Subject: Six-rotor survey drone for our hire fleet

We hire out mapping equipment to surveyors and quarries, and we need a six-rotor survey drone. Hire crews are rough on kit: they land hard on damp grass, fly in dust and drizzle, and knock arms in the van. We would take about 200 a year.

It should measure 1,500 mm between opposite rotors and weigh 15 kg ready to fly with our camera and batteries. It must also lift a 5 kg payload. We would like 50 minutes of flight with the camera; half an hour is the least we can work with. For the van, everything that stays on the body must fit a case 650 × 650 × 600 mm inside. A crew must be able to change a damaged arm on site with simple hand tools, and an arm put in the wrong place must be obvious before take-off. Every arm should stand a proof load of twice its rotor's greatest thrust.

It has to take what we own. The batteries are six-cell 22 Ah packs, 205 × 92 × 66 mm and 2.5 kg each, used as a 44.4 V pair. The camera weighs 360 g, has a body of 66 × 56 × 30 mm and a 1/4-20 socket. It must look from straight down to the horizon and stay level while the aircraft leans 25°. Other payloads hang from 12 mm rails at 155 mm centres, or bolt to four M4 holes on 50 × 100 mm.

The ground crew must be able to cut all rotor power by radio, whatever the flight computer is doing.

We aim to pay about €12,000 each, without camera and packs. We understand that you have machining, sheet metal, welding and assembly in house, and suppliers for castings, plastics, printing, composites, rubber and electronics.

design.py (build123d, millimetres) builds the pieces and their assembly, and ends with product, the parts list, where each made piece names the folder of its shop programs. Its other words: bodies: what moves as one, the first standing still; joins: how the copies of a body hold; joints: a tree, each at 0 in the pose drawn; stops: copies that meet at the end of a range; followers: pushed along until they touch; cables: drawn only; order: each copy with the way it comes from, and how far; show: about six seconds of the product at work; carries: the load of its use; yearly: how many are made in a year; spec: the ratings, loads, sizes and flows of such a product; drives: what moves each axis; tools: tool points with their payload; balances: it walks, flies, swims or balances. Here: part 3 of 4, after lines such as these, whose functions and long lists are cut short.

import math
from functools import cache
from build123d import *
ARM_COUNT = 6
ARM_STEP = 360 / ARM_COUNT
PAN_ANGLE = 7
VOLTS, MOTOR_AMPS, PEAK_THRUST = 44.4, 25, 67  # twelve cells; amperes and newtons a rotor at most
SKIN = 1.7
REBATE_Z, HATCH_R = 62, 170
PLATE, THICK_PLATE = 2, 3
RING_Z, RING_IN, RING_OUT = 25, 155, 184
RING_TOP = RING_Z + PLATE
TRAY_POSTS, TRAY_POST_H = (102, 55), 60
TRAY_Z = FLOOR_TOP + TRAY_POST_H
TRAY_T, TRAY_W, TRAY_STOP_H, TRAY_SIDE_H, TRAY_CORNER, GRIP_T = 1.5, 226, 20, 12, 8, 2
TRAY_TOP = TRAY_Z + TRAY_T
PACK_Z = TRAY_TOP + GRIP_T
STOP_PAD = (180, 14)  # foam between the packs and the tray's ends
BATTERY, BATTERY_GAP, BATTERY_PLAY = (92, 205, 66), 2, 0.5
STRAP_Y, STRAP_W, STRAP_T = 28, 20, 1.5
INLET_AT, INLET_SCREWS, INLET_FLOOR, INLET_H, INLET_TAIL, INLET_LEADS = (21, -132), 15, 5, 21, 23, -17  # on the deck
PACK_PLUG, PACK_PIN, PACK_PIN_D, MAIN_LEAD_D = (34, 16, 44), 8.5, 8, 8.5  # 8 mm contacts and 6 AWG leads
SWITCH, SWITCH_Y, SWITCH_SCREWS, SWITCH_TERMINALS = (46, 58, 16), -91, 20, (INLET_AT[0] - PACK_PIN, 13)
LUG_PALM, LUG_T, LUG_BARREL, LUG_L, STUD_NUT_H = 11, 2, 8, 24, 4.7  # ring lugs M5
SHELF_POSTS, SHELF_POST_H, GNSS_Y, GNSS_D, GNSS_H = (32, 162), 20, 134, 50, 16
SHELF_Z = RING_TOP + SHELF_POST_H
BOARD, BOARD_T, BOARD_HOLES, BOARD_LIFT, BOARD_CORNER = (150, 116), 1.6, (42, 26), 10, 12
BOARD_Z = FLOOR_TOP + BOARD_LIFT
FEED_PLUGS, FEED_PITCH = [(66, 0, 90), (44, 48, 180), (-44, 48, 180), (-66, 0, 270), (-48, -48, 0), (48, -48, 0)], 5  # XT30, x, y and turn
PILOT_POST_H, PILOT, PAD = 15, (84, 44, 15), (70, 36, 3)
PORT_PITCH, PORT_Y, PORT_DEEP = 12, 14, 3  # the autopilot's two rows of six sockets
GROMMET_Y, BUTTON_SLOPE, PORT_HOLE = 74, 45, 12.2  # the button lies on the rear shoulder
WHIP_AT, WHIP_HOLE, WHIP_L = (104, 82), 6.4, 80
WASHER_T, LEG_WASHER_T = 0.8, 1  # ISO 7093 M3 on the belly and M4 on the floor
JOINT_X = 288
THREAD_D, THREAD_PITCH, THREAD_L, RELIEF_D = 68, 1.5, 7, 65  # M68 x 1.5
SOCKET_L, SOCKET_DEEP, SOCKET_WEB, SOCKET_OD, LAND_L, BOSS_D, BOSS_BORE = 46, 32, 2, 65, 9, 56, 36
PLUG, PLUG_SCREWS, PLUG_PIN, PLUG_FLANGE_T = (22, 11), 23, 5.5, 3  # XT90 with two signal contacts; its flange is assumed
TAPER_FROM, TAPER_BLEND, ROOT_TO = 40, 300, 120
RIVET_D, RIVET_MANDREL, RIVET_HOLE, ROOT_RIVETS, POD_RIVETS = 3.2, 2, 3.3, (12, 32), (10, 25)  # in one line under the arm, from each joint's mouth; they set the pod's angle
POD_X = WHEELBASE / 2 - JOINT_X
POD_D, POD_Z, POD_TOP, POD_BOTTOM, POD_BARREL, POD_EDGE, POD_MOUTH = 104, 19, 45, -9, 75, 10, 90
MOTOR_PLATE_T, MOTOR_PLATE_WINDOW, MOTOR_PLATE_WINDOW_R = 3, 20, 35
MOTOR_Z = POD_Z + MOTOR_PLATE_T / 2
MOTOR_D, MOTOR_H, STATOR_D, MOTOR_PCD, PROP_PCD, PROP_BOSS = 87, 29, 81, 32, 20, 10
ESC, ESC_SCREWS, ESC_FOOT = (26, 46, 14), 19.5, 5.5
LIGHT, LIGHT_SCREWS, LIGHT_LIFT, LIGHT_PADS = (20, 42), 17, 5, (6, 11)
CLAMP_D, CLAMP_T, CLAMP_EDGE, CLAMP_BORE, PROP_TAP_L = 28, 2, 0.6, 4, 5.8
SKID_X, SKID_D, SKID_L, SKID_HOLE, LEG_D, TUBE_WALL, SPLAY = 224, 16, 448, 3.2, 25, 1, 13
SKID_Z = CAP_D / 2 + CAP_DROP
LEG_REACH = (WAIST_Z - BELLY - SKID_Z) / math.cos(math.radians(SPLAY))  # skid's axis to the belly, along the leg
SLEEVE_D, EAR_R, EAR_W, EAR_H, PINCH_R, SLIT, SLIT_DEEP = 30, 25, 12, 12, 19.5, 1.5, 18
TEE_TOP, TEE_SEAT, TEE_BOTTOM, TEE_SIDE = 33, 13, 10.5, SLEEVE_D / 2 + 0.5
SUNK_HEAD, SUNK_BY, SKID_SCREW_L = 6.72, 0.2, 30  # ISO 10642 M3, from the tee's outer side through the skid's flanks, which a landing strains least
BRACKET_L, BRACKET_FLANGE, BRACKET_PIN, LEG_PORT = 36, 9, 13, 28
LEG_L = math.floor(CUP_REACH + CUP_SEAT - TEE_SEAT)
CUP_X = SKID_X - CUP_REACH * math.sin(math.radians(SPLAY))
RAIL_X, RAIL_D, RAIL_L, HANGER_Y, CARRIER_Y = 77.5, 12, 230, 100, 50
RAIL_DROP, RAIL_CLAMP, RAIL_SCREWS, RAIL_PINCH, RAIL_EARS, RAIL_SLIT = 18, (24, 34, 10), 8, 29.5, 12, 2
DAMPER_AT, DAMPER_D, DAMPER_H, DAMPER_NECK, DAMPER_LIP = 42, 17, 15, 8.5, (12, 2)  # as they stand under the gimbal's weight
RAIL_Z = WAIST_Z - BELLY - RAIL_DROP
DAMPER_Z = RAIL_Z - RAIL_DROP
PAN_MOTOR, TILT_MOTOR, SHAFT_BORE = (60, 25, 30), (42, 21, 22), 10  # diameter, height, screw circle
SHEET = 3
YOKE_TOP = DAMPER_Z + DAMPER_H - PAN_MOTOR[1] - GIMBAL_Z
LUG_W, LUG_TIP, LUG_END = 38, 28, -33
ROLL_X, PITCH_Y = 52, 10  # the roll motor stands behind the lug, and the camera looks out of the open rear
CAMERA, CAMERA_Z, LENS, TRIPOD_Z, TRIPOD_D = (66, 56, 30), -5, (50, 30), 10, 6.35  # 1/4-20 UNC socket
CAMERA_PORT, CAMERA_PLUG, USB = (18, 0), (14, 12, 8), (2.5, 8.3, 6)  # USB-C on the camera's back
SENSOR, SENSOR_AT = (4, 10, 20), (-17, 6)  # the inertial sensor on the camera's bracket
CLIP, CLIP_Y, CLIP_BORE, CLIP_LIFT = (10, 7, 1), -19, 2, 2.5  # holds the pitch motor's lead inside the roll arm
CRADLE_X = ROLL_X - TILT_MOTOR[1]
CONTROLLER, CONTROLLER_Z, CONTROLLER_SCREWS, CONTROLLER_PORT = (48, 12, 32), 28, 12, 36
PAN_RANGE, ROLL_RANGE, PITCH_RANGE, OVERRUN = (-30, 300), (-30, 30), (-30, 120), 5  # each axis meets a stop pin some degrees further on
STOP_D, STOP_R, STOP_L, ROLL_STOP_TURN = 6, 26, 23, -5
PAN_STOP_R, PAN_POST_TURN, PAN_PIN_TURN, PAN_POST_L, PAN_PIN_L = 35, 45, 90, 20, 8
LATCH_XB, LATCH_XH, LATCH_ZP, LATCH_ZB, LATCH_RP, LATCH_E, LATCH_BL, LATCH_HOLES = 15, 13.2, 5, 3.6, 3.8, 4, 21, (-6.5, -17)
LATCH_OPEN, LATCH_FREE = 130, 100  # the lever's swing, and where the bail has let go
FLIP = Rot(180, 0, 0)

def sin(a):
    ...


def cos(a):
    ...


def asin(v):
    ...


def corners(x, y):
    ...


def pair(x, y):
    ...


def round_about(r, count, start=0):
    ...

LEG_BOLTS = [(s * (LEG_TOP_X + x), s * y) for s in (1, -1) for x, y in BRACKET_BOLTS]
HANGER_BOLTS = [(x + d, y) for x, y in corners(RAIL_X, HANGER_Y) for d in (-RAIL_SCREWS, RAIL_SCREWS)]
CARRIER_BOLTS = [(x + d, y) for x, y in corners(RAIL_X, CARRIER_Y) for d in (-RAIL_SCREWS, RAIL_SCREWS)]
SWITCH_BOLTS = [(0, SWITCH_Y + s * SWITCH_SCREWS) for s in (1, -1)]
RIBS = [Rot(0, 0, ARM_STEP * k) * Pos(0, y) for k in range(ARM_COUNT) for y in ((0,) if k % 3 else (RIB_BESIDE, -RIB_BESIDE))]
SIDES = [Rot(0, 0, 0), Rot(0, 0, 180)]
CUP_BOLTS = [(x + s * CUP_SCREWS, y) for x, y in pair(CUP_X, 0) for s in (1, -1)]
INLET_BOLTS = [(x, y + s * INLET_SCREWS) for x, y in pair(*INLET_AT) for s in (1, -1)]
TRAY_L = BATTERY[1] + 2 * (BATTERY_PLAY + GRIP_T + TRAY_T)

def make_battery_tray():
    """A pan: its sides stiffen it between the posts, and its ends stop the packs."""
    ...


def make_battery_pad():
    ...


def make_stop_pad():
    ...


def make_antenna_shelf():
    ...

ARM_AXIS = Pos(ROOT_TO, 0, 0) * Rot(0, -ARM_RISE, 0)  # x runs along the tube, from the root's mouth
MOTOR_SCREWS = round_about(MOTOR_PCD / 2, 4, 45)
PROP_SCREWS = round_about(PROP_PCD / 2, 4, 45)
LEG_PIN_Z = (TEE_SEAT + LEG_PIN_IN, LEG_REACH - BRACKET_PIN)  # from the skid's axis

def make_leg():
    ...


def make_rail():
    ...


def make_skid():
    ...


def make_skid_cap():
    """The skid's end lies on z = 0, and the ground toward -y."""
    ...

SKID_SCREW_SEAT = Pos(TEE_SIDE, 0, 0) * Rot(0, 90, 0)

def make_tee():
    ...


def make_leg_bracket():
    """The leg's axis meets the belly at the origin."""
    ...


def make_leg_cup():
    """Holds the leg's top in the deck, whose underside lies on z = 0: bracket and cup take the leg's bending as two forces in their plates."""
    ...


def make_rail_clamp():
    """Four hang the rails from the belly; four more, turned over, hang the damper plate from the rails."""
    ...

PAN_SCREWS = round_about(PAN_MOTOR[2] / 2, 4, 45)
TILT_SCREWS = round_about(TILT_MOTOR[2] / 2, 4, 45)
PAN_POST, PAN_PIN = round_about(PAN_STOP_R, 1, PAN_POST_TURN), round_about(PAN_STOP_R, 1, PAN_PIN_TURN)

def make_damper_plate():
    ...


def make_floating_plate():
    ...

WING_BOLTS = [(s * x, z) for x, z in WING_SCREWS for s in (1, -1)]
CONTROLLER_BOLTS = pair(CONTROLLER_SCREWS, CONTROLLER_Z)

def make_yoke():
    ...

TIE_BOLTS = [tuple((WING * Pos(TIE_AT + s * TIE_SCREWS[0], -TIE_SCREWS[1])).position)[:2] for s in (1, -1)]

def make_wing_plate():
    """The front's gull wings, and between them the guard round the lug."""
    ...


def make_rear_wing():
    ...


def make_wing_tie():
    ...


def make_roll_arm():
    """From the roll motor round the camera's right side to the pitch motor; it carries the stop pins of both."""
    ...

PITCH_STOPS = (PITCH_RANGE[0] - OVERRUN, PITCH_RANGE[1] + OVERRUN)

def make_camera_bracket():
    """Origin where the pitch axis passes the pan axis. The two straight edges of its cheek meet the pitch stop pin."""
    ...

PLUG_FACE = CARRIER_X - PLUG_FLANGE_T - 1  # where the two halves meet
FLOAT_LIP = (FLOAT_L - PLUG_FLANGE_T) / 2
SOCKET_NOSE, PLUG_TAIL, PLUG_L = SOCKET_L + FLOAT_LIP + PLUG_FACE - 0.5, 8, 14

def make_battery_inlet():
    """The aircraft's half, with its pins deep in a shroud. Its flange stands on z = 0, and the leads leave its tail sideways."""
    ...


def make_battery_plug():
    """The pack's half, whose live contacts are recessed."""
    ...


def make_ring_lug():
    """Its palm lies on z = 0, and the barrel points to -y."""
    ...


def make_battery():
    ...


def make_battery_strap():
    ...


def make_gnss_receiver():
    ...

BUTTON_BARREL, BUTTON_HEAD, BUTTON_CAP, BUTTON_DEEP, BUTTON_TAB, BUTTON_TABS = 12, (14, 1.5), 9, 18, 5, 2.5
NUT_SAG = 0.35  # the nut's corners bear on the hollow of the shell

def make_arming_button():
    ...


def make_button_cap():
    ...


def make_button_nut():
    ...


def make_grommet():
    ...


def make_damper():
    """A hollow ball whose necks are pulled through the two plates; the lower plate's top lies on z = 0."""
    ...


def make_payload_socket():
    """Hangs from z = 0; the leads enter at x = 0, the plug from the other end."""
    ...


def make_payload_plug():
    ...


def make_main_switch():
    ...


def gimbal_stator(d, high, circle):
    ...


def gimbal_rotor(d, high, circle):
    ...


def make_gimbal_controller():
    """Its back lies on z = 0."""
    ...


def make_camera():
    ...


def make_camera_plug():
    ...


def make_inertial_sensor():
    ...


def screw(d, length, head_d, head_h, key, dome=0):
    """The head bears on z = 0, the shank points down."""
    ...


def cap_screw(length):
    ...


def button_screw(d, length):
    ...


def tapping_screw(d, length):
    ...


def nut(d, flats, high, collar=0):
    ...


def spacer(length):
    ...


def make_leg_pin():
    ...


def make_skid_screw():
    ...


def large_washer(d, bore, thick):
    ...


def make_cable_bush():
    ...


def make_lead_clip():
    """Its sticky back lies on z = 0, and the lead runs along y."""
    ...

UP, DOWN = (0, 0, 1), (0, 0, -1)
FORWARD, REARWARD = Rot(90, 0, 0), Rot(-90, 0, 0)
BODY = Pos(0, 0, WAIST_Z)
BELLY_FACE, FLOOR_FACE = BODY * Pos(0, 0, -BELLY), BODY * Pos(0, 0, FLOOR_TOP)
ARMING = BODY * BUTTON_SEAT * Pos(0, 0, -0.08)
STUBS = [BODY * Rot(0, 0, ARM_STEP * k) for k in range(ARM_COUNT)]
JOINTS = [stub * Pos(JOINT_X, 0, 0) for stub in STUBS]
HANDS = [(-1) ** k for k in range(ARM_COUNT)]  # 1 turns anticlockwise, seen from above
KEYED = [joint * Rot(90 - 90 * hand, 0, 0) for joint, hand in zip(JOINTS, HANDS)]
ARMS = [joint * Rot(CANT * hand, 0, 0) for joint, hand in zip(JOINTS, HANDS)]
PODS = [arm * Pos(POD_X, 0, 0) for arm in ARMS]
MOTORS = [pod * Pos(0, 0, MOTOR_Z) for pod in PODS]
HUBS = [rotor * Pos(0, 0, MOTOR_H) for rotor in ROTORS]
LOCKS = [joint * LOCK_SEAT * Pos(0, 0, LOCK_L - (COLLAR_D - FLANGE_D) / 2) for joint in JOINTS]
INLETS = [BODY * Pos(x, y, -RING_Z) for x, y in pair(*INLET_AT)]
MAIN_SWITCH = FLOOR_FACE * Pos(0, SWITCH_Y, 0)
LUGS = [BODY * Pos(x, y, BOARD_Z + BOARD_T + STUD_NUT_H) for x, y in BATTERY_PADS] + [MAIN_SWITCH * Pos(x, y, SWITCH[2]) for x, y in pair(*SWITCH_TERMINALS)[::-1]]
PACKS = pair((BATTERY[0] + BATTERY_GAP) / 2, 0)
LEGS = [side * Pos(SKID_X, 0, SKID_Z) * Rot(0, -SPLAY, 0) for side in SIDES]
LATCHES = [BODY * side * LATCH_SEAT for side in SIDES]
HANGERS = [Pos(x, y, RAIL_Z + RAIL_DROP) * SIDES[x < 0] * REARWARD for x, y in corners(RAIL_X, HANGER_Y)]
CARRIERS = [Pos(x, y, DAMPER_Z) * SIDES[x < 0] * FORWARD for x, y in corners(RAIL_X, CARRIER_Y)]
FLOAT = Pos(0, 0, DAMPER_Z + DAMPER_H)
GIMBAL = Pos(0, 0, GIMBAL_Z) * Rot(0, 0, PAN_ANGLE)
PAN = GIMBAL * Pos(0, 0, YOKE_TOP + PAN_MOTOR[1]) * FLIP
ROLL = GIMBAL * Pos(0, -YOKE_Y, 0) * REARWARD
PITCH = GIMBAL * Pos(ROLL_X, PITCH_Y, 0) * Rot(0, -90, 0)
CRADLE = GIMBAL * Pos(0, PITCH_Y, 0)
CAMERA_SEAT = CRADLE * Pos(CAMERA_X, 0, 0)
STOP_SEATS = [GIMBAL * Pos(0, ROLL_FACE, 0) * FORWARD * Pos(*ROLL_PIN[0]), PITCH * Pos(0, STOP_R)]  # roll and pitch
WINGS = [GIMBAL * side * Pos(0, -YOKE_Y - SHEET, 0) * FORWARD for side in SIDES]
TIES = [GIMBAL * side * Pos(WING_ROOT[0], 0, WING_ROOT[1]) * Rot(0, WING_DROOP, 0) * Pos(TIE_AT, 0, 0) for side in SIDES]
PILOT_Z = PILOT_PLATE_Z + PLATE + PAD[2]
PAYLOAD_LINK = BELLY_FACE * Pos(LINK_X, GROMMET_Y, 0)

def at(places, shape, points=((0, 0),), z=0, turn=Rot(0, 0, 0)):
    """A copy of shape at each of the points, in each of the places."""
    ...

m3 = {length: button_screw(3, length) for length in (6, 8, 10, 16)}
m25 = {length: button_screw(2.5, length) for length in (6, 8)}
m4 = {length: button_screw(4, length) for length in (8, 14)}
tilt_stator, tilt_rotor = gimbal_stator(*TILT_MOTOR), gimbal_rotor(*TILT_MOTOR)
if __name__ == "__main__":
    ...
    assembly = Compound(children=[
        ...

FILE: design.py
        *at(FLOOR_FACE, nut(6, 10, 3), pair(*WHIP_AT)),  # Antenna nut
        ARMING * make_arming_button(),  # Arming button-1
        ARMING * make_button_cap(),  # Button cap-1
        ARMING * Pos(0, 0, 2 - SKIN - NUT_SAG) * make_button_nut(),  # Button nut-1
        BELLY_FACE * Pos(0, GROMMET_Y, 0.1) * FLIP * make_grommet(),  # Grommet-1
        PAYLOAD_LINK * make_payload_socket(),  # Payload socket-1
        PAYLOAD_LINK * make_payload_plug(),  # Payload plug-1
        *at(BODY, spacer(SHELF_POST_H), pair(*SHELF_POSTS), RING_TOP),  # Shelf post
        BODY * Pos(0, 0, SHELF_Z) * make_antenna_shelf(),  # Antenna shelf-1
        *at(BODY, m3[8], pair(*SHELF_POSTS), RING_Z, FLIP),  # Shelf screw
        *at(BODY, m3[8], pair(*SHELF_POSTS), SHELF_Z + PLATE),  # Shelf screw
        BODY * Pos(0, GNSS_Y, SHELF_Z + PLATE) * make_gnss_receiver(),  # Satellite receiver-1
        *at(FLOOR_FACE, spacer(TRAY_POST_H), corners(*TRAY_POSTS)),  # Tray post
        *at(BELLY_FACE, m3[10], corners(*TRAY_POSTS), -WASHER_T, FLIP),  # Tray post screw
        BODY * Pos(0, 0, TRAY_Z) * make_battery_tray(),  # Battery tray-1
        *at(BODY, m3[8], corners(*TRAY_POSTS), TRAY_TOP),  # Tray screw
        *at(INLETS, make_battery_inlet()),  # Battery inlet
        *at(BODY, m3[10], INLET_BOLTS, PLUG_FLANGE_T - RING_Z),  # Inlet screw
        *at(BODY, nut(3, 5.5, 2.4, 1.6), INLET_BOLTS, -RING_TOP, FLIP),  # Inlet nut
        MAIN_SWITCH * make_main_switch(),  # Main switch-1
        *at(BELLY_FACE, m3[10], SWITCH_BOLTS, -WASHER_T, FLIP),  # Switch screw
        *at(LUGS, make_ring_lug()),  # Ring lug
        *at(LUGS[:2], nut(5, 8, STUD_NUT_H, 1.5), z=LUG_T),  # Lug nut
        *at(LUGS[2:], button_screw(5, 8), z=LUG_T),  # Lug screw
        *at(BODY, make_battery_pad(), PACKS, TRAY_TOP),  # Battery pad
        *at([BODY * side for side in SIDES], make_stop_pad(), [(0, TRAY_L / 2 - TRAY_T)], TRAY_Z + TRAY_STOP_H - 1 - STOP_PAD[1] / 2, FORWARD),  # Stop pad
        *at(BODY, make_battery(), PACKS, PACK_Z),  # Battery
        *at(INLETS, make_battery_plug(), z=INLET_FLOOR),  # Battery plug
        *at(BODY, make_battery_strap(), [(0, STRAP_Y), (0, -STRAP_Y)], TRAY_Z),  # Battery strap

        *at(LEGS, make_leg_bracket(), z=LEG_REACH),  # Leg bracket
        *at(FLOOR_FACE, large_washer(4, 4.3, LEG_WASHER_T), LEG_BOLTS),  # Leg washer
        *at(FLOOR_FACE, m4[14], LEG_BOLTS, LEG_WASHER_T),  # Leg bolt
        *at([BODY * side for side in SIDES], make_leg_cup(), [(CUP_X, 0)], -RING_TOP),  # Leg cup
        *at(BODY, tapping_screw(2.9, 9.5), CUP_BOLTS, -RING_Z),  # Cup screw
        *at(LEGS, make_leg(), z=TEE_SEAT + LEG_L / 2),  # Leg
        *at(LEGS, make_tee()),  # Tee
        *at(LEGS, cap_screw(12), [(PINCH_R, -EAR_W / 2)], TEE_TOP - EAR_H / 2, FORWARD),  # Tee pinch screw
        *at(LEGS, cap_screw(12), [(PINCH_R, -EAR_W / 2)], LEG_REACH - BRACKET_L + EAR_H / 2, FORWARD),  # Bracket pinch screw
        *at([leg * Pos(0, 0, z) for leg in LEGS for z in LEG_PIN_Z], make_leg_pin(), [(0, -SLEEVE_D / 2)], turn=FORWARD * Rot(0, 0, 90)),  # Leg pin
        *at(LEGS, make_skid(), turn=FORWARD * Rot(0, 0, 90)),  # Skid
        *at([leg * SKID_SCREW_SEAT for leg in LEGS], make_skid_screw(), z=-SUNK_BY),  # Skid screw
        *at(Pos(0, 0, SKID_Z), make_skid_cap(), pair(SKID_X, -SKID_L / 2), turn=FORWARD),  # Front cap
        *at(Pos(0, 0, SKID_Z), make_skid_cap(), pair(SKID_X, SKID_L / 2), turn=SIDES[1] * FORWARD),  # Rear cap

        *at(HANGERS + CARRIERS, make_rail_clamp()),  # Rail clamp
        *at(HANGERS + CARRIERS, cap_screw(12), [(RAIL_EARS / 2, RAIL_PINCH)], turn=Rot(0, 90, 0)),  # Rail pinch screw
        *at(FLOOR_FACE, m3[10], HANGER_BOLTS),  # Hanger screw
        *at(Pos(0, 0, RAIL_Z), make_rail(), pair(RAIL_X, 0), turn=FORWARD),  # Rail
        Pos(0, 0, DAMPER_Z - THICK_PLATE) * make_damper_plate(),  # Damper plate-1
        *at(Pos(0, 0, DAMPER_Z - THICK_PLATE), m3[10], CARRIER_BOLTS, turn=FLIP),  # Carrier screw
        *at(Pos(0, 0, DAMPER_Z), make_damper(), corners(DAMPER_AT, DAMPER_AT)),  # Damper
        FLOAT * make_floating_plate(),  # Floating plate-1
        *at(FLOAT, spacer(PAN_POST_L), PAN_POST, -PAN_POST_L),  # Pan stop post
        *at(FLOAT, m3[8], PAN_POST, THICK_PLATE),  # Stop post screw
        FLOAT * FLIP * gimbal_stator(*PAN_MOTOR),  # Pan stator-1
        *at(FLOAT, m3[6], PAN_SCREWS, THICK_PLATE),  # Pan stator screw
        PAN * gimbal_rotor(*PAN_MOTOR),  # Pan rotor-1
        *at(PAN, m3[6], PAN_SCREWS, PAN_MOTOR[1] + SHEET),  # Pan rotor screw
        GIMBAL * make_yoke(),  # Yoke-1
        *at(GIMBAL, spacer(PAN_PIN_L), PAN_PIN, YOKE_TOP),  # Pan stop pin
        *at(GIMBAL, m3[8], PAN_PIN, YOKE_TOP - SHEET, FLIP),  # Pan stop screw
        WINGS[0] * make_wing_plate(),  # Wing plate-1
        *at([WINGS[1], WINGS[1] * Pos(0, 0, THICK_PLATE) * Rot(0, 180, 0)], make_rear_wing()),  # Rear wing
        *at(WINGS, m25[6], WING_BOLTS, THICK_PLATE),  # Wing screw
        *at(TIES, make_wing_tie()),  # Wing tie
        *at(WINGS, m25[6], [p for x, z in TIE_BOLTS for p in pair(x, z)], THICK_PLATE),  # Tie screw
        WINGS[0] * Pos(0, CONTROLLER_Z, 0) * make_gimbal_controller(),  # Gimbal controller-1
        *at(WINGS[0], m3[6], CONTROLLER_BOLTS, -SHEET, FLIP),  # Gimbal controller screw
        *at([PAN * Pos(0, 0, PAN_MOTOR[1] + SHEET), WINGS[0] * Pos(0, CONTROLLER_PORT, -SHEET) * FLIP, PITCH * Pos(0, 0, -SHEET) * FLIP,
             PITCH * Pos(0, 0, TILT_MOTOR[1] + SHEET)], make_cable_bush()),  # Cable bush
        ROLL * tilt_stator,  # Roll stator-1
        *at(ROLL, m3[6], TILT_SCREWS, -SHEET, FLIP),  # Roll stator screw
        ROLL * tilt_rotor,  # Roll rotor-1
        *at(ROLL, m3[6], TILT_SCREWS, TILT_MOTOR[1] + SHEET),  # Roll rotor screw
        GIMBAL * make_roll_arm(),  # Roll arm-1
        PITCH * Pos(0, CLIP_Y - PITCH_Y) * make_lead_clip(),  # Lead clip-1
        *at(STOP_SEATS, spacer(STOP_L)),  # Stop pin
        *at(STOP_SEATS, m3[8], z=-SHEET, turn=FLIP),  # Stop pin screw
        PITCH * tilt_stator,  # Pitch stator-1
        *at(PITCH, m3[6], TILT_SCREWS, -SHEET, FLIP),  # Pitch stator screw
        PITCH * tilt_rotor,  # Pitch rotor-1
        *at(PITCH, m3[6], TILT_SCREWS, TILT_MOTOR[1] + SHEET),  # Pitch rotor screw
        CRADLE * make_camera_bracket(),  # Camera bracket-1
        CRADLE * Pos(CRADLE_X - SHEET, *SENSOR_AT) * make_inertial_sensor(),  # Inertial sensor-1
        CAMERA_SEAT * make_camera(),  # Camera-1
        CAMERA_SEAT * Pos(*CAMERA_PORT, CAMERA_Z + CAMERA[2]) * make_camera_plug(),  # Camera plug-1
        CAMERA_SEAT * Pos(0, -CAMERA[1] / 2 - SHEET, TRIPOD_Z) * FORWARD * screw(TRIPOD_D, 8, 11, 3.4, 4, 0.15),  # Camera screw-1
    ])


# ======================================================================== Product

def point(place, *p):
    return [round(v, 3) for v in (place * Pos(*p)).position]


def way(place, *v):
    return [round(a - b, 6) for a, b in zip((place * Pos(*v)).position, place.position)]


def copies(name, count, batch=0):
    """The names of count copies; batch picks the set that belongs to one arm, leg or side."""
    return [f"{name}-{batch * count + i + 1}" for i in range(count)]


def one(name, k):
    return f"{name}-{k + 1}"


def made(name, material, finish, **more):
    return {name: {"folder": name.lower().replace(" ", "_"), "material": material, "finish": finish, **more}}


def unit(name, sold_as, material, finish, grams, **more):
    return {name: {"bought": sold_as, "material": material, "finish": finish, "grams": grams, **more}}


def standard(sold_as, *names, finish="blackened steel"):
    return {name: {"bought": sold_as, "finish": finish} for name in names}


def thread(d, pitch, start, end, male=False):
    return {"male": male, "d": d, "pitch": pitch, "from": list(start), "to": list(end)}


def taps(d, pitch, places, z0, z1):
    return [thread(d, pitch, (x, y, z0), (x, y, z1)) for x, y in places]


def post(name, length, grams):
    return unit(name, f"aluminium round spacer M3 x {length}, threaded, outside 6", "aluminium", "plain aluminium", grams, threads=taps(3, 0.5, [(0, 0)], 0, length))


def patched(name, d, pitch, length, grams):
    return unit(name, f"button head screw ISO 7380 M{d} x {length}, 10.9, with nylon locking patch DIN 267-28", "alloy steel 10.9", "blackened steel", grams,
                threads=[thread(d, pitch, (0, 0, 0), (0, 0, -length), True)])


def rivet(name, length, *grams):
    sold_as = f"black blind rivet ISO 15977 {RIVET_D} x {length}, dome head, aluminium on a steel mandrel"
    return unit(name, sold_as, "aluminium AlMg3.5", BLACK, grams[0], set=True) | unit(f"{name} mandrel", sold_as, "mild steel", "zinc steel", grams[1], set=True)


def gimbal_motor(axis, sizes, sold_as, grams):
    circle = round_about(sizes[2] / 2, 4, 45)
    return (unit(f"{axis} stator", sold_as, "aluminium and copper", "black anodised", grams[0], threads=taps(3, 0.5, circle, 0, 4.5))
            | unit(f"{axis} rotor", sold_as, "aluminium and steel", "black anodised", grams[1], threads=taps(3, 0.5, circle, sizes[1], sizes[1] - 4.5)))


GLOSS, CARBON, SILVER, BLACK = "#141414 paint", "#262626 plastic", "plain aluminium", "black anodised"
LAMINATE, ALLOY, TUBE_ALLOY, SHEET_ALLOY, FILLED = "phenolic laminate", "aluminium 6061-T6", "aluminium 7075-T6", "aluminium 5052-H32", "PA6-GF30"
MOTOR = f"brushless outrunner motor 8110, 100 KV, {VOLTS} V, 14 A continuous, {MOTOR_AMPS} A peak, {PEAK_THRUST} N thrust"  # 0.095 N m an ampere, after 0.7 A of idling
LATCH = "toggle latch 40 x 15, wire bail, zinc steel, 200 N"
BUTTON = "panel push button 12 mm, momentary, flush, 2 A"
CONNECTOR = "wire-to-wire connector pair, 8 ways, latching, 3 A"
TILT = "brushless gimbal motor 42 x 21, hollow shaft, magnetic encoder, 0.15 N m at 1.3 A, 0.3 N m peak"

PIECES = {
    **made("Lower shell", "PC", GLOSS), **made("Upper shell", "PC", GLOSS), **made("Lid", "PC", "#6c7074 paint"),
    **made("Seam strip", "PC", CARBON), **made("Latch saddle", "PA12", CARBON), **made("Latch backing", "PA12", CARBON),
    **made("Leg cup", "PA12", CARBON), **made("Battery pad", "foam", "black foam"), **made("Stop pad", "foam", "black foam"), **made("Autopilot pad", "foam", "black foam"),
    **{k: v for name in ("Floor", "Rib", "Antenna shelf", "Autopilot plate", "Floating plate", "Wing plate", "Rear wing") for k, v in made(name, LAMINATE, CARBON).items()},
    **made("Deck", ALLOY, BLACK), **made("Ring frame", ALLOY, BLACK), **made("Damper plate", ALLOY, BLACK), **made("Battery tray", SHEET_ALLOY, BLACK),
    **made("Arm socket", ALLOY, SILVER, threads=[thread(THREAD_D, THREAD_PITCH, (0, 0, 0), (-THREAD_L, 0, 0), True)]),
    **made("Collar", ALLOY, SILVER, threads=[thread(THREAD_D, THREAD_PITCH, (-THREAD_L, 0, 0), (0, 0, 0))]),

    **made("Arm spigot CCW", ALLOY, GLOSS), **made("Arm spigot CW", ALLOY, GLOSS), **made("Plug carrier", ALLOY, SILVER), **made("Motor plate", ALLOY, BLACK),
    **made("Pod lower half", FILLED, GLOSS), **made("Pod upper half", FILLED, GLOSS), **made("Pod cover", "PC", "clear"),
    **made("Propeller clamp", ALLOY, BLACK), **made("Power board", "FR4", "green"), **made("Light board", "FR4", "green"),
    **made("Leg bracket", ALLOY, BLACK), **made("Tee", ALLOY, SILVER), **made("Leg", TUBE_ALLOY, BLACK), **made("Skid", TUBE_ALLOY, BLACK), **made("Rail", ALLOY, BLACK),
    **made("Front cap", "rubber EPDM", "#c8201e rubber", folder="skid_cap"), **made("Rear cap", "rubber EPDM", "black rubber", folder="skid_cap"),
    **made("Rail clamp", ALLOY, BLACK), **made("Yoke", SHEET_ALLOY, BLACK), **made("Wing tie", SHEET_ALLOY, BLACK),
    **made("Roll arm", SHEET_ALLOY, BLACK), **made("Camera bracket", SHEET_ALLOY, BLACK),

    **unit("Motor base", MOTOR, "aluminium 7075", BLACK, 34, threads=taps(4, 0.7, MOTOR_SCREWS, 0, 6.2)),
    **unit("Motor stator", MOTOR, "copper on silicon steel", "copper", 112),
    **unit("Motor bearing", MOTOR, "bearing steel", "steel", 9),
    **unit("Motor bell", MOTOR, "aluminium and steel", BLACK, 76, threads=taps(3, 0.5, PROP_SCREWS, MOTOR_H, MOTOR_H - PROP_TAP_L)),
    **{k: v for hand in ("CCW", "CW") for k, v in unit(f"Propeller {hand}", f"carbon propeller 27 x 8.8 inch, {hand}, balanced, solid hub", "carbon fibre and epoxy", "#1e1f1e plastic", 80).items()},
    **unit("Arm tube", "roll-wrapped carbon fibre tube 44 x 41, gloss, cut to 332 and drilled", "carbon fibre and epoxy", GLOSS, 103),
    **rivet("Root rivet", 6, 0.16, 0.18), **rivet("Pod rivet", 8, 0.19, 0.22),  # set wet in the glue, which keeps them off the carbon
    **unit("Lid gasket", "self-adhesive foam tape 9 x 4, firm closed-cell EPDM, 1.14 m", "foam", "black foam", 8),
    **unit("Speed controller", "brushless speed controller 52 V 40 A, with adjustable current limit and 12 V light output", "aluminium", BLACK, 45),
    **unit("Power socket", "flanged power socket XT90 2+2, keyed, float mount, 90 A", "PA6 and gold-plated brass", "yellow plastic", 14),
    **unit("Float bush", "rubber grommet for a 7 mm hole, 7 x 4, 3 mm panel", "rubber", "black rubber", 0.3, flexible=True),
    **unit("Arm plug", "flanged power plug XT90 2+2, keyed, shrouded, 90 A", "PA6 and gold-plated brass", "yellow plastic", 11),
    **unit("Battery inlet", "flanged power inlet, two 8 mm pins in a keyed shroud, side entry, 180 A", "PA6 and gold-plated brass", "yellow plastic", 34),
    **unit("Battery plug", "power plug, two recessed 8 mm socket contacts, keyed, 180 A", "PA6 and gold-plated brass", "yellow plastic", 26),
    **unit("Ring lug", "crimp ring lug M5 for 6 AWG", "tinned copper", "tin", 6),
    **unit("Battery", "lithium polymer battery pack 6S 22.2 V 22000 mAh 25C, with protection board and thermistor", "lithium polymer", "#2a3f66 plastic", 2500),
    **unit("Main switch", "solid-state main switch module 60 V 200 A, with precharge, current sensor, trip input and 200 A fuse", "aluminium and copper", BLACK, 85,
           threads=taps(3, 0.5, [(0, SWITCH_SCREWS), (0, -SWITCH_SCREWS)], 0, 6) + taps(5, 0.8, pair(*SWITCH_TERMINALS), SWITCH[2], SWITCH[2] - 8)),
    **unit("Payload socket", CONNECTOR, "PA6 and tinned brass", "black plastic", 1.5), **unit("Payload plug", CONNECTOR, "PA6 and tinned brass", "black plastic", 1.3),
    **unit("Battery strap", "hook-and-loop strap 20 x 600", "nylon webbing", "black fabric", 14, flexible=True),
    **unit("Autopilot", "flight controller module 5 V 2.5 W, with inertial sensors and barometer", "aluminium", "grey anodised", 60),
    **unit("Radio", "control and telemetry radio module 2.4 GHz, with cut-off output, 5 V 2 W", "aluminium", "black anodised", 30),
    **unit("Satellite receiver", "RTK satellite receiver module with antenna and compass, 5 V 1 W", "ABS", "black plastic", 48),
    **unit("Whip antenna", "whip antenna 2.4 GHz, bulkhead mount M6 x 0.75", "TPU and brass", "black plastic", 9, threads=[thread(6, 0.75, (0, 0, 0), (0, 0, 10), True)]),
    **unit("Arming button", BUTTON, "stainless steel 304", "stainless steel", 5, threads=[thread(BUTTON_BARREL, 0.75, (0, 0, 0), (0, 0, -12), True)]),
    **unit("Button cap", BUTTON, "stainless steel 304", "stainless steel", 0.8),
    **unit("Button nut", BUTTON, "nickel brass", "nickel", 1.1, threads=taps(BUTTON_BARREL, 0.75, [(0, 0)], -2, -5)),
    **unit("Grommet", "rubber grommet for a 12 mm hole, 12 x 8, 1.5 mm panel", "rubber", "black rubber", 0.9, flexible=True),
    **unit("Damper", "camera damping ball 17 mm for 8.5 mm holes, 300 g", "silicone", "black rubber", 1.7, flexible=True),  # 2 N/mm each: the gimbal swings at 13 Hz, the rotors hover at 37
    **gimbal_motor("Pan", PAN_MOTOR, "brushless gimbal motor 5208, hollow shaft, magnetic encoder, 0.3 N m at 1 A, 0.6 N m peak", (105, 70)),
    **gimbal_motor("Roll", TILT_MOTOR, TILT, (54, 36)), **gimbal_motor("Pitch", TILT_MOTOR, TILT, (54, 36)),
    **unit("Gimbal controller", "three-axis gimbal controller module 52 V, 3 A a motor", "aluminium", BLACK, 32, threads=taps(3, 0.5, pair(CONTROLLER_SCREWS, 0), 0, 5)),
    **unit("Camera", "mapping camera 42 megapixel, 35 mm lens, 12 V 6 W", "magnesium and glass", "black plastic", 360,
           threads=[thread(TRIPOD_D, 1.27, (0, -CAMERA[1] / 2, TRIPOD_Z), (0, 7.5 - CAMERA[1] / 2, TRIPOD_Z))]),
    **unit("Camera screw", "camera screw 1/4-20 UNC x 8", "stainless steel 304", "stainless steel", 4, threads=[thread(TRIPOD_D, 1.27, (0, 0, 0), (0, 0, -8), True)]),
    **unit("Inertial sensor", "six-axis inertial sensor module for a gimbal, 5 V 20 mA", "aluminium", BLACK, 2),
    **unit("Camera plug", "angled USB-C plug", "PVC and nickel brass", "black plastic", 2),
    **unit("Lead clip", "self-adhesive nylon cable clip for a 2 mm lead, 10 x 7", "PA6", "black plastic", 0.2),
    **unit("Cable bush", "flanged nylon cable bush for a 10 mm hole, bore 8", "PA6", "black plastic", 0.2),
    **unit("Power socket screw", "shoulder screw 4 x 6, M3, 12.9", "alloy steel 12.9", "blackened steel", 1.7, threads=[thread(3, 0.5, (0, 0, -1.5), (0, 0, -7), True)]),
    **unit("Latch base", LATCH, "zinc steel", "zinc steel", 1.8), **unit("Latch lever", LATCH, "zinc steel", "zinc steel", 2.5), **unit("Latch bail", LATCH, "zinc steel", "zinc steel", 1.1),
    **unit("Latch catch", "catch plate for toggle latch 40, 15 wide, zinc steel, 250 N", "zinc steel", "zinc steel", 1.1),
    **post("Ring post", 2 * RING_Z, 3), **post("Tray post", TRAY_POST_H, 3.6), **post("Board spacer", BOARD_LIFT, 0.6), **post("Shelf post", SHELF_POST_H, 1.2),
    **post("Pan stop post", PAN_POST_L, 1.2), **post("Pan stop pin", PAN_PIN_L, 0.5), **post("Stop pin", STOP_L, 1.4),
    **unit("Autopilot post", "male-female hexagon standoff M3 x 15 + 6, 5.5 across flats, brass", "brass", "brass", 3.34,
           threads=[thread(3, 0.5, (0, 0, -0.75), (0, 0, -6), True), thread(3, 0.5, (0, 0, PILOT_POST_H), (0, 0, PILOT_POST_H - 6))]),
    **unit("Belly washer", "large or penny washer ISO7093 M3, 9 x 0.8, zinc steel", "zinc steel", "zinc steel", 0.35),
    **{k: v for name in ("Leg washer", "Float washer") for k, v in unit(name, "large or penny washer ISO7093 M4, 12 x 1, zinc steel", "zinc steel", "zinc steel", 0.77).items()},
    **unit("Leg pin", "slotted spring pin ISO 8752 4 x 30, heavy duty, 11.24 kN", "spring steel", "blackened steel", 1.77),
    **patched("Propeller screw", 3, 0.5, 16, 1.1), **patched("Motor screw", 4, 0.7, 8, 1.3),
    # The other machine screws that have no lock nut take a liquid threadlocker of a grade that doesn't craze the shell
    **standard("ORING 59x1.5", "O-ring", finish="black rubber"), **standard("ORING 65x2", "Drag ring", finish="black rubber"), **standard("ISO2338 3x6", "Key pin", finish="stainless steel"),
    **standard("ISO7380 M2.5x6", "Catch screw", finish="stainless steel"), **standard("ISO10511 M2.5", "Catch nut", finish="stainless steel"),
    **standard("ISO7380 M2.5x6", "Wing screw", "Tie screw"), **standard("ISO7380 M2.5x8", "Speed controller screw"),
    **standard("ISO7380 M3x6", "Arm plug screw", "Pan stator screw", "Pan rotor screw", "Autopilot plate screw", "Gimbal controller screw",
               "Roll stator screw", "Roll rotor screw", "Pitch stator screw", "Pitch rotor screw"),
    **standard("ISO7380 M3x8", "Ring post screw", "Shelf screw", "Tray screw", "Stop post screw", "Pan stop screw", "Stop pin screw"),
    **standard("ISO7380 M3x10", "Socket screw", "Tray post screw", "Board screw", "Hanger screw", "Carrier screw", "Inlet screw", "Switch screw"),
    **standard("ISO7380 M5x16", "Stud screw", finish="zinc steel"), **standard("ISO7380 M5x8", "Lug screw", finish="zinc steel"),
    **standard("ISO4032 M5", "Stud nut", finish="brass"), **standard("ISO7040 M5", "Lug nut", finish="zinc steel"),
    **standard("ISO4026 M3x4", "Collar screw", finish="stainless steel"), **standard("ISO7380 M4x14", "Leg bolt"),
    **standard("ISO4762 M3x12", "Tee pinch screw", "Bracket pinch screw", "Rail pinch screw"), **standard("ISO10642 M3x30", "Skid screw"),
    **standard("ISO10511 M3", "Inlet nut", finish="zinc steel"), **standard("ISO4035 M6x0.75", "Antenna nut", finish="nickel"),
    **standard("TAPPING 2.2x13", "Latch screw", finish="stainless steel"), **standard("TAPPING 2.2x6.5", "Light board screw", finish="zinc steel"),
    **standard("TAPPING 2.9x9.5", "Cover screw", "Cup screw"),
}

EACH_ARM = range(ARM_COUNT)
HANDED = [f"{'CCW' if hand > 0 else 'CW'}-{k // 2 + 1}" for k, hand in enumerate(HANDS)]
PROPELLERS, SPIGOTS = ([f"{name} {copy}" for copy in HANDED] for name in ("Propeller", "Arm spigot"))
BODIES = {
    "frame": ["Lower shell-1"],
    **{f"rotor {k + 1}": [one("Motor bell", k), PROPELLERS[k], one("Propeller clamp", k), *copies("Propeller screw", 4, k)] for k in EACH_ARM},
    **{f"collar {k + 1}": [one("Collar", k)] for k in EACH_ARM},
    **{f"lock {k + 1}": [one("Collar screw", k)] for k in EACH_ARM},
    **{f"latch {k + 1}": [one("Latch lever", k)] for k in (0, 1)},
    **{f"bail {k + 1}": [one("Latch bail", k)] for k in (0, 1)},
    "lid": ["Lid-1", *copies("Latch catch", 2), *copies("Catch screw", 4), *copies("Catch nut", 4)],
    "button": ["Button cap-1"],
    "yoke": ["Pan rotor-1", "Yoke-1", "Gimbal controller-1", "Roll stator-1", "Pan stop pin-1", "Pan stop screw-1", "Wing plate-1", *copies("Rear wing", 2), *copies("Cable bush", 2),
             *copies("Pan rotor screw", 4), *copies("Wing screw", 8), *copies("Wing tie", 2), *copies("Tie screw", 8), *copies("Gimbal controller screw", 2), *copies("Roll stator screw", 4)],
    "roll arm": ["Roll rotor-1", "Roll arm-1", "Pitch stator-1", "Cable bush-3", "Lead clip-1", *copies("Stop pin", 2), *copies("Stop pin screw", 2), *copies("Roll rotor screw", 4), *copies("Pitch stator screw", 4)],
    "camera": ["Pitch rotor-1", "Camera bracket-1", "Cable bush-4", "Inertial sensor-1", "Camera-1", "Camera plug-1", "Camera screw-1", *copies("Pitch rotor screw", 4)],
}

JOINS = [
    ["Floor-1", "Lower shell-1", "glue"], ["Upper shell-1", "Lower shell-1", "glue"], ["Lid gasket-1", "Upper shell-1", "glue"],
    ["Autopilot pad-1", "Autopilot plate-1", "glue"], ["Autopilot-1", "Autopilot pad-1", "glue"], ["Radio-1", "Floor-1", "glue"],  # double-sided tape, which peels off
    ["Satellite receiver-1", "Antenna shelf-1", "glue"], ["Payload socket-1", "Lower shell-1", "glue"], ["Inertial sensor-1", "Camera bracket-1", "glue"],  # tape too
    ["Grommet-1", "Lower shell-1", "snap"], ["Camera plug-1", "Camera-1", "press"],  # its sprung shell holds it
    *[[rib, plate, "glue"] for rib in copies("Rib", len(RIBS)) for plate in ("Floor-1", "Deck-1")],
    ["Cable bush-1", "Yoke-1", "glue"], ["Cable bush-2", "Yoke-1", "glue"], ["Cable bush-3", "Roll arm-1", "glue"], ["Cable bush-4", "Camera bracket-1", "glue"],
    ["Lead clip-1", "Roll arm-1", "glue"],
    *[[damper, plate, "snap"] for damper in copies("Damper", 4) for plate in ("Damper plate-1", "Floating plate-1")],
    *[join for k in EACH_ARM for join in (
        [one("Seam strip", k), "Lower shell-1", "glue"], [one("Seam strip", k), "Upper shell-1", "glue"],
        *[[bush, one("Power socket", k), "snap"] for bush in copies("Float bush", 2, k)],
        [one("Arm socket", k), "Lower shell-1", "glue"], [one("Arm socket", k), "Upper shell-1", "glue"], [one("Key pin", k), one("Arm socket", k), "press"],
        [one("Plug carrier", k), SPIGOTS[k], "glue"], [one("Arm tube", k), SPIGOTS[k], "glue"], [one("Pod lower half", k), one("Pod upper half", k), "glue"],
        *[[one(name, k), one(half, k), "glue"] for name in ("Arm tube", "Motor plate") for half in ("Pod lower half", "Pod upper half")])],
    *[join for k in (0, 1) for join in (
        [one("Latch saddle", k), "Upper shell-1", "glue"], [one("Latch catch", k), "Lid-1", "glue"], [one("Leg", k), one("Leg bracket", k), "clamp"], [one("Leg", k), one("Tee", k), "clamp"],
        [one("Front cap", k), one("Skid", k), "glue"], [one("Rear cap", k), one("Skid", k), "glue"], *[[one(pad, k), "Battery tray-1", "glue"] for pad in ("Battery pad", "Stop pad")],
        [one("Leg pin", 2 * k), one("Tee", k), "press"], [one("Leg pin", 2 * k + 1), one("Leg bracket", k), "press"],
        [one("Battery plug", k), one("Battery inlet", k), "press"],  # its sprung contacts hold it, and a hand pulls it
        [one("Battery strap", k), "Battery tray-1", "tie"], [one("Battery strap", k), "Battery-1", "tie"], [one("Battery strap", k), "Battery-2", "tie"])],  # buckle and hook-and-loop
    *[[one("Rail clamp", k), one("Rail", k % 4 in (1, 2)), "clamp"] for k in range(8)],
]

COLLAR_TURNS = math.ceil(THREAD_L / THREAD_PITCH)
AXES = [
    *[{"name": f"rotor {k + 1}", "type": "hinge", "on": "frame", "moves": f"rotor {k + 1}", "at": point(MOTORS[k], 0, 0, MOTOR_H / 2), "axis": way(MOTORS[k], 0, 0, HANDS[k])} for k in EACH_ARM],
    *[{"name": f"collar {k + 1}", "type": "screw", "on": "frame", "moves": f"collar {k + 1}", "at": point(JOINTS[k], 0, 0, 0), "axis": way(JOINTS[k], 1, 0, 0), "pitch": THREAD_PITCH,
       "range": [0, 360 * COLLAR_TURNS], "comes_out": True, "holds_by": [one("Collar screw", k), SPIGOTS[k]], "after": {f"lock {k + 1}": 360}} for k in EACH_ARM],
    *[{"name": f"lock {k + 1}", "type": "screw", "on": f"collar {k + 1}", "moves": f"lock {k + 1}", "at": point(LOCKS[k], 0, 0, 0), "axis": way(LOCKS[k], *UP), "pitch": 0.5,
       "range": [0, 360 * 10], "comes_out": True} for k in EACH_ARM],
    *[{"name": f"latch {k + 1}", "type": "hinge", "on": "frame", "moves": f"latch {k + 1}", "at": point(LATCHES[k], 0, 0, LATCH_ZP), "axis": way(LATCHES[k], 0, 1, 0),
       "range": [0, LATCH_OPEN], "holds_by": [one("Latch bail", k), one("Latch catch", k)]} for k in (0, 1)],
    *[{"name": f"bail {k + 1}", "type": "hinge", "on": f"latch {k + 1}", "moves": f"bail {k + 1}", "at": point(LATCHES[k], -LATCH_E, 0, LATCH_ZB), "axis": way(LATCHES[k], 0, -1, 0),
       "range": [0, 180], "holds_by": "hand"} for k in (0, 1)],
    {"name": "lid", "type": "slide", "on": "frame", "moves": "lid", "at": point(BODY, 0, 0, REBATE_Z), "axis": UP, "range": [0, 40], "loose": True,
     "after": {"latch 1": LATCH_FREE, "latch 2": LATCH_FREE}},
    {"name": "arming", "type": "slide", "on": "frame", "moves": "button", "at": point(ARMING, 0, 0, BUTTON_HEAD[1]), "axis": way(ARMING, *DOWN), "range": [0, 1.5]},
    {"name": "pan", "type": "hinge", "on": "frame", "moves": "yoke", "at": point(PAN, 0, 0, PAN_MOTOR[1] / 2), "axis": UP, "range": [end - PAN_ANGLE for end in PAN_RANGE]},
    {"name": "roll", "type": "hinge", "on": "yoke", "moves": "roll arm", "at": point(ROLL, 0, 0, TILT_MOTOR[1] / 2), "axis": way(GIMBAL, 0, 1, 0), "range": list(ROLL_RANGE)},
    {"name": "pitch", "type": "hinge", "on": "roll arm", "moves": "camera", "at": point(PITCH, 0, 0, TILT_MOTOR[1] / 2), "axis": way(GIMBAL, 1, 0, 0), "range": list(PITCH_RANGE)},
]

PINS_APART, LUG_LEAN = 2 * asin(STOP_D / 2 / PAN_STOP_R), math.degrees(math.atan((LUG_W - LUG_TIP) / 2 / -LUG_END))
PAN_STOPS = [PAN_POST_TURN - PAN_PIN_TURN - PAN_ANGLE + turn for turn in (PINS_APART, 360 - PINS_APART)]
ROLL_STOPS = [ROLL_STOP_TURN - 90 + asin((LUG_W + STOP_D) / 2 / STOP_R), ROLL_STOP_TURN + LUG_LEAN + 90 - asin((LUG_W * cos(LUG_LEAN) + STOP_D) / 2 / STOP_R)]
STOPS = [{"joint": joint, "at": round(end, 1), "between": between}
         for joint, ends, between in (("pan", PAN_STOPS, ["Pan stop pin-1", "Pan stop post-1"]), ("roll", ROLL_STOPS, ["Stop pin-1", "Yoke-1"]), ("pitch", PITCH_STOPS, ["Camera bracket-1", "Stop pin-2"]))
         for end in ends]

DRIVES = [
    *[{"joint": f"rotor {k + 1}", "by": [one("Motor stator", k), one("Motor bell", k)], "rated": 1.2, "peak": 2.3, "speed": 3700 * 6} for k in EACH_ARM],
    {"joint": "pan", "by": ["Pan stator-1", "Pan rotor-1"], "rated": 0.3, "peak": 0.6, "speed": 90},
    {"joint": "roll", "by": ["Roll stator-1", "Roll rotor-1"], "rated": 0.15, "peak": 0.3, "speed": 90},
    {"joint": "pitch", "by": ["Pitch stator-1", "Pitch rotor-1"], "rated": 0.15, "peak": 0.3, "speed": 90},
]


def put(names, direction=None, travel=40, **more):
    return {"put": names if isinstance(names, list) else [names], **({"from": direction, "travel": travel} if direction else {}), **more}


def group(name, *steps):
    return {"group": name, "steps": list(steps)}


def socket_steps(k):
    out = way(JOINTS[k], -1, 0, 0)
    return [group(f"power socket {k + 1}", put(one("Power socket", k)), put(copies("Float bush", 2, k), out, 10)),
            group(f"socket {k + 1}", put(one("Arm socket", k)), put(one("Key pin", k), way(KEYED[k], *UP), 15), put(one("Drag ring", k), way(JOINTS[k], 1, 0, 0), 15),
                  put(f"@power socket {k + 1}", out, 35), put(copies("Float washer", 2, k), out, 10), put(copies("Power socket screw", 2, k), out, 20))]


def arm_steps(k):
    out, back, up, down = way(JOINTS[k], 1, 0, 0), way(JOINTS[k], -1, 0, 0), way(ARMS[k], *UP), way(ARMS[k], *DOWN)
    along, under = way(ARMS[k] * ARM_AXIS, 1, 0, 0), way(ARMS[k] * ARM_AXIS, *DOWN)

    def rivets(name):
        return [put(list(parts), under, 15) for parts in zip(copies(name, 2, k), copies(f"{name} mandrel", 2, k))]

    return [
        group(f"plug {k + 1}", put(one("Plug carrier", k)), put(one("Arm plug", k), back, 20), put(copies("Arm plug screw", 2, k), back, 20)),
        group(f"pod {k + 1}", put(one("Pod lower half", k)), put(one("Motor plate", k), up, 20), put(one("Pod upper half", k), up, 60)),
        group(f"cover {k + 1}", put(one("Pod cover", k)), put(one("Light board", k), up, 10), put(copies("Light board screw", 2, k), up, 12)),
        group(f"arm {k + 1}", put(SPIGOTS[k]), put(f"@plug {k + 1}", back), put(one("O-ring", k), back), put(one("Collar", k), out, 140),
              put(one("Arm tube", k), along, 60), *rivets("Root rivet"), put(f"@pod {k + 1}", along, 50), *rivets("Pod rivet"),
              put([one("Motor base", k), one("Motor stator", k), one("Motor bell", k), *copies("Motor bearing", 2, k)], up), put(copies("Motor screw", 4, k), down, 45),
              put(one("Speed controller", k), down), put(copies("Speed controller screw", 2, k), down), put(f"@cover {k + 1}", down, 20), put(copies("Cover screw", 3, k), down, 15)),
        put(f"@arm {k + 1}", out, 60), put(one("Collar screw", k), DOWN, 10),
    ]


def leg_steps(k):
    up, down, side = way(LEGS[k], *UP), way(LEGS[k], *DOWN), way(LEGS[k], 0, -1, 0)
    return [
        group(f"leg {k + 1}", put(one("Tee", k)), put(one("Skid", k), [0, -1, 0], 260), put(one("Skid screw", k), way(LEGS[k], 1, 0, 0), 35), put(one("Leg", k), up, 30), put(one("Leg pin", 2 * k), side, 35),
              put(one("Tee pinch screw", k), side, 20), put(one("Front cap", k), [0, -1, 0]), put(one("Rear cap", k), [0, 1, 0])),
        put(f"@leg {k + 1}", down, 100), put(one("Leg pin", 2 * k + 1), side, 35), put(one("Bracket pinch screw", k), side, 20),
    ]


def latch_steps(k):
    up, down = way(LATCHES[k], *UP), way(LATCHES[k], *DOWN)
    return [put(one("Latch backing", k), down, 20), put(one("Latch saddle", k), up, 20), put([one("Latch base", k), one("Latch lever", k), one("Latch bail", k)], up, 20),
            put(copies("Latch screw", 2, k), up, 25, aside={one("Latch lever", k): way(LATCHES[k], 30, 0, 15)})]


def catch_steps(k):
    up, down = way(LATCHES[k], *UP), way(LATCHES[k], *DOWN)
    return [put(one("Latch catch", k), up, 15), put(copies("Catch screw", 2, k), up, 15), put(copies("Catch nut", 2, k), down, 15)]


FRONT, REAR, RIGHT, LEFT = (way(GIMBAL, *v) for v in ((0, -1, 0), (0, 1, 0), (1, 0, 0), (-1, 0, 0)))
ORDER = [
    put("Lower shell-1"), put("Floor-1", UP, 80), put(copies("Seam strip", 6), UP, 20), put("Grommet-1", DOWN, 10),
    put(copies("Leg washer", 8), UP, 80), put(copies("Leg bracket", 2), DOWN, 20), put(copies("Leg bolt", 8), UP, 80),
    put(copies("Rail clamp", 4), DOWN, 20), put(copies("Hanger screw", 8), UP, 80), put(copies("Rib", len(RIBS)), UP, 80),
    group("board", put("Power board-1"), put(copies("Stud screw", 2), DOWN, 20), put(copies("Stud nut", 2), UP, 20)),
    put(copies("Board spacer", 4), UP, 80), put(copies("Belly washer", 4), DOWN, 10), put(copies("Board screw", 4), DOWN, 25), put("@board", UP, 80), put(copies("Autopilot post", 4), UP, 80),
    put("Autopilot plate-1", UP, 60), put(copies("Autopilot plate screw", 4), UP, 60), put("Autopilot pad-1", UP, 60), put("Autopilot-1", UP, 60), put("Radio-1", UP, 80),
    put(copies("Whip antenna", 2), DOWN, 20), put(copies("Antenna nut", 2), UP, 80), put("Main switch-1", UP, 80), put(["Belly washer-9", "Belly washer-10"], DOWN, 10), put(copies("Switch screw", 2), DOWN, 20),
    put(copies("Tray post", 4), UP, 80), put(copies("Belly washer", 4, 1), DOWN, 10), put(copies("Tray post screw", 4), DOWN, 20), put(["Payload socket-1", "Payload plug-1"], DOWN, 15),
    *[step for k in EACH_ARM for step in socket_steps(k)],
    group("frame", put("Deck-1"), put(copies("Leg cup", 2), DOWN, 20), put(copies("Cup screw", 4), UP, 15),
          put(copies("Battery inlet", 2), UP), put(copies("Inlet screw", 4), UP), put(copies("Inlet nut", 4), DOWN, 30), put(copies("Ring post", 6), UP), put(copies("Ring post screw", 6), DOWN, 15),
          *[step for k in EACH_ARM for step in (put(f"@socket {k + 1}", UP, 70), put(copies("Socket screw", 4, k)[2:], DOWN, 20))],
          put("Ring frame-1", UP), put(copies("Ring post screw", 6, 1), UP, 15), put([name for k in EACH_ARM for name in copies("Socket screw", 4, k)[:2]], UP, 20),
          put(copies("Shelf post", 2), UP), put(copies("Shelf screw", 2), DOWN, 15), put("Antenna shelf-1", UP), put(copies("Shelf screw", 2, 1), UP, 15), put("Satellite receiver-1", UP)),
    put("@frame", UP, 80), put(copies("Ring lug", 4), UP, 80), put(copies("Lug nut", 2), UP, 80), put(copies("Lug screw", 2), UP, 80),
    group("top", put("Upper shell-1"), put("Lid gasket-1", UP, 15), *latch_steps(0), *latch_steps(1),
          put(["Arming button-1", "Button cap-1"], way(ARMING, *UP), 30), put("Button nut-1", way(ARMING, *DOWN), 30)),
    put("@top", UP, 90),
    group("tray", put("Battery tray-1"), put(copies("Battery pad", 2), UP, 25), put(copies("Stop pad", 2), UP, 25)),
    put("@tray", UP, 90), put(copies("Tray screw", 4), UP, 90),
    *leg_steps(0), *leg_steps(1),
    group("platform", put("Camera bracket-1"), put(["Pitch stator-1", "Pitch rotor-1"], RIGHT, 20), put(copies("Pitch rotor screw", 4), LEFT, 15), put("Cable bush-4", LEFT, 10),
          put("Inertial sensor-1", LEFT, 10), put("Camera-1", REAR, 30), put("Camera screw-1", FRONT, 20), put("Camera plug-1", UP, 15)),
    group("cradle", put("Roll arm-1"), put("Cable bush-3", RIGHT, 10), put("Lead clip-1", LEFT, 10), put(["Roll stator-1", "Roll rotor-1"], FRONT), put(copies("Roll rotor screw", 4), REAR, 15),
          put("Stop pin-1", FRONT, 15), put("Stop pin screw-1", REAR, 15), put("Stop pin-2", LEFT, 15), put("Stop pin screw-2", RIGHT, 15),
          put("@platform", LEFT, 30), put(copies("Pitch stator screw", 4), RIGHT, 15)),
    group("gimbal", put("Yoke-1"), put("Cable bush-1", DOWN, 10), put("Cable bush-2", REAR, 10), put(["Pan stator-1", "Pan rotor-1"], UP), put(copies("Pan rotor screw", 4), DOWN, 15),
          put("Pan stop pin-1", UP, 30), put("Pan stop screw-1", DOWN, 15), put("Gimbal controller-1", FRONT, 15), put(copies("Gimbal controller screw", 2), REAR, 15),
          put("@cradle", DOWN, 80), put(copies("Roll stator screw", 4), FRONT, 15),
          put("Wing plate-1", FRONT, 25), put(copies("Wing screw", 4), FRONT, 15), put(copies("Rear wing", 2), REAR, 25), put(copies("Wing screw", 4, 1), REAR, 15),
          put(copies("Wing tie", 2), UP), put(copies("Tie screw", 4), FRONT, 15), put(copies("Tie screw", 4, 1), REAR, 15)),
    group("payload", put("Damper plate-1"), put(copies("Rail clamp", 4, 1), UP), put(copies("Carrier screw", 8), DOWN, 20), put(copies("Damper", 4), UP),
          put("Floating plate-1", UP), put("Pan stop post-1", DOWN, 25), put("Stop post screw-1", UP, 15), put("@gimbal", DOWN), put(copies("Pan stator screw", 4), UP, 15)),
    put("@payload", DOWN, 60), put(copies("Rail", 2), [0, -1, 0], 240),
    put([one("Rail pinch screw", k) for k in (0, 3, 4, 7)], [1, 0, 0], 20), put([one("Rail pinch screw", k) for k in (1, 2, 5, 6)], [-1, 0, 0], 20),
    *[step for k in EACH_ARM for step in arm_steps(k)],
    put(copies("Battery", 2), UP, 90), put(copies("Battery strap", 2), in_place="tied"), put(copies("Battery plug", 2), UP, 60),
    group("lid", put("Lid-1"), *catch_steps(0), *catch_steps(1)),
    put("@lid", UP, 30, aside={one("Latch bail", k): way(LATCHES[k], -20, 0, 12) for k in (0, 1)}),
    *[step for k in EACH_ARM for up in [way(HUBS[k], *UP)] for step in (put(PROPELLERS[k], up, 20), put(one("Propeller clamp", k), up, 15), put(copies("Propeller screw", 4, k), up, 25))],
]


def lead(d, finish, *runs):
    """A cable; each run is (body, place, (point, heading), ...) in that place's coordinates."""
    return {"d": d, "finish": f"{finish} silicone",
            "through": [[body, point(place, *p), way(place, *Vector(v).normalized())] for body, place, *stops in runs for p, v in stops]}


def port(column, row):
    """The floor of one of the autopilot's sockets; columns count from -x, row is 1 behind and -1 in front."""
    return (PORT_PITCH * (column - 2.5), PORT_Y * row, PILOT_Z + PILOT[2] - PORT_DEEP)


OUT, IN, AFT, FORE = (1, 0, 0), (-1, 0, 0), (0, 1, 0), (0, -1, 0)
POLES = {1: "red", -1: "black"}
BOARD_TOP, OVER_PILOT = BOARD_Z + BOARD_T, TRAY_Z - 6
SOCKET_TAIL, ESC_LEADS = JOINT_X - SOCKET_L - FLOAT_LIP - PLUG_TAIL, MOTOR_Z - MOTOR_PLATE_T - 8.5
SIGNAL_PORTS = [port(5, -1), port(5, 1), port(0, 1), port(0, -1), port(1, -1), port(4, -1)]


def arm_leads(k):
    x, y, turn = FEED_PLUGS[k]
    feed, reach, lean = BODY * Pos(x, y, BOARD_TOP) * Rot(0, 0, turn), (cos(ARM_STEP * k), sin(ARM_STEP * k), 0), (1, 0, 0.15)
    signal = BODY * Pos(*SIGNAL_PORTS[k][:2], 0)

    def along_arm(d, finish, y, z):
        return lead(d, finish, ("frame", JOINTS[k], ((PLUG_FACE + PLUG_L, y, z), OUT)),
                    ("frame", ARMS[k], ((ROOT_TO, y, 0), OUT), ((POD_X - 80, y, ESC_LEADS), OUT), ((POD_X - ESC[0] / 2, y, ESC_LEADS), OUT)))

    return [
        *[lead(3.5, colour, ("frame", feed, ((s * FEED_PITCH / 2, 0, 0), UP), ((s * FEED_PITCH / 2, 0, 16), UP)),
               ("frame", STUBS[k], ((95, s * PLUG_PIN, -18), lean), ((150, s * PLUG_PIN, -10), (1, 0, 0.15)), ((210, s * PLUG_PIN, 0), OUT), ((SOCKET_TAIL, s * PLUG_PIN, 0), OUT)))
          for s, colour in POLES.items()],
        lead(2, "white", ("frame", BODY, (SIGNAL_PORTS[k], UP)), ("frame", signal, ((10 * reach[0], 10 * reach[1], OVER_PILOT), reach)),
             ("frame", STUBS[k], ((150, 0, OVER_PILOT), OUT), ((210, 0, 3), OUT), ((SOCKET_TAIL, 0, 3), OUT))),
        *[along_arm(3.5, colour, s * PLUG_PIN, 0) for s, colour in POLES.items()], along_arm(2, "white", 0, 3),
        # Phase and light leads lie in loops, so that cover and speed controller can be let down through the hatch.
        *[lead(2.4, "black", ("frame", PODS[k], ((ESC[0] / 2, y, ESC_LEADS), OUT), ((34 - y, 14, 4), AFT), ((24 - y, 27 - y, 8), (-1, 0.3, 0.8)),
                              (((30 - y) * cos(60), (30 - y) * sin(60), MOTOR_Z), UP), (((30 - y) * cos(60), (30 - y) * sin(60), MOTOR_Z + 7), UP))) for y in (-3, 0, 3)],
        *[lead(1.2, colour, ("frame", PODS[k], ((s * LIGHT_PADS[0], -LIGHT_PADS[1], POD_BOTTOM + LIGHT_LIFT + BOARD_T), UP), ((s * LIGHT_PADS[0], -16, 2), FORE), ((18, 2 * s - 31, 2.5), OUT),
                             ((30 - 1.5 * s, -20, 4), AFT), ((20, -10 - s, 6), IN), ((ESC[0] / 2, -10 - s, 6), IN))) for s, colour in POLES.items()],
    ]


def battery_leads():
    pins = sorted((x + s * PACK_PIN, colour) for x, _ in pair(*INLET_AT) for s, colour in POLES.items())
    y, lugs = INLET_AT[1], [LUGS[k] for k in (0, 2, 3, 1)]
    return [
        *[lead(MAIN_LEAD_D, colour, ("frame", BODY, ((x, -BATTERY[1] / 2, PACK_Z + BATTERY[2] - 10), FORE), ((x, y, INLET_FLOOR + PACK_PLUG[2] - RING_Z), DOWN))) for x, colour in pins],
        *[lead(MAIN_LEAD_D, colour, ("frame", BODY, ((x, y + PACK_PLUG[1] / 2, INLET_LEADS - RING_Z), AFT)), ("frame", lug, ((0, -LUG_L, LUG_BARREL / 2), AFT)))
          for (x, colour), lug in zip(pins, lugs)],
    ]


def to_port(column, row=1, shift=0):
    """The last stretch of a lead that reaches the autopilot from behind."""
    x, y, z = port(column, row)
    return ((x + shift, y + 10, OVER_PILOT), FORE), ((x + shift, y, z), DOWN)
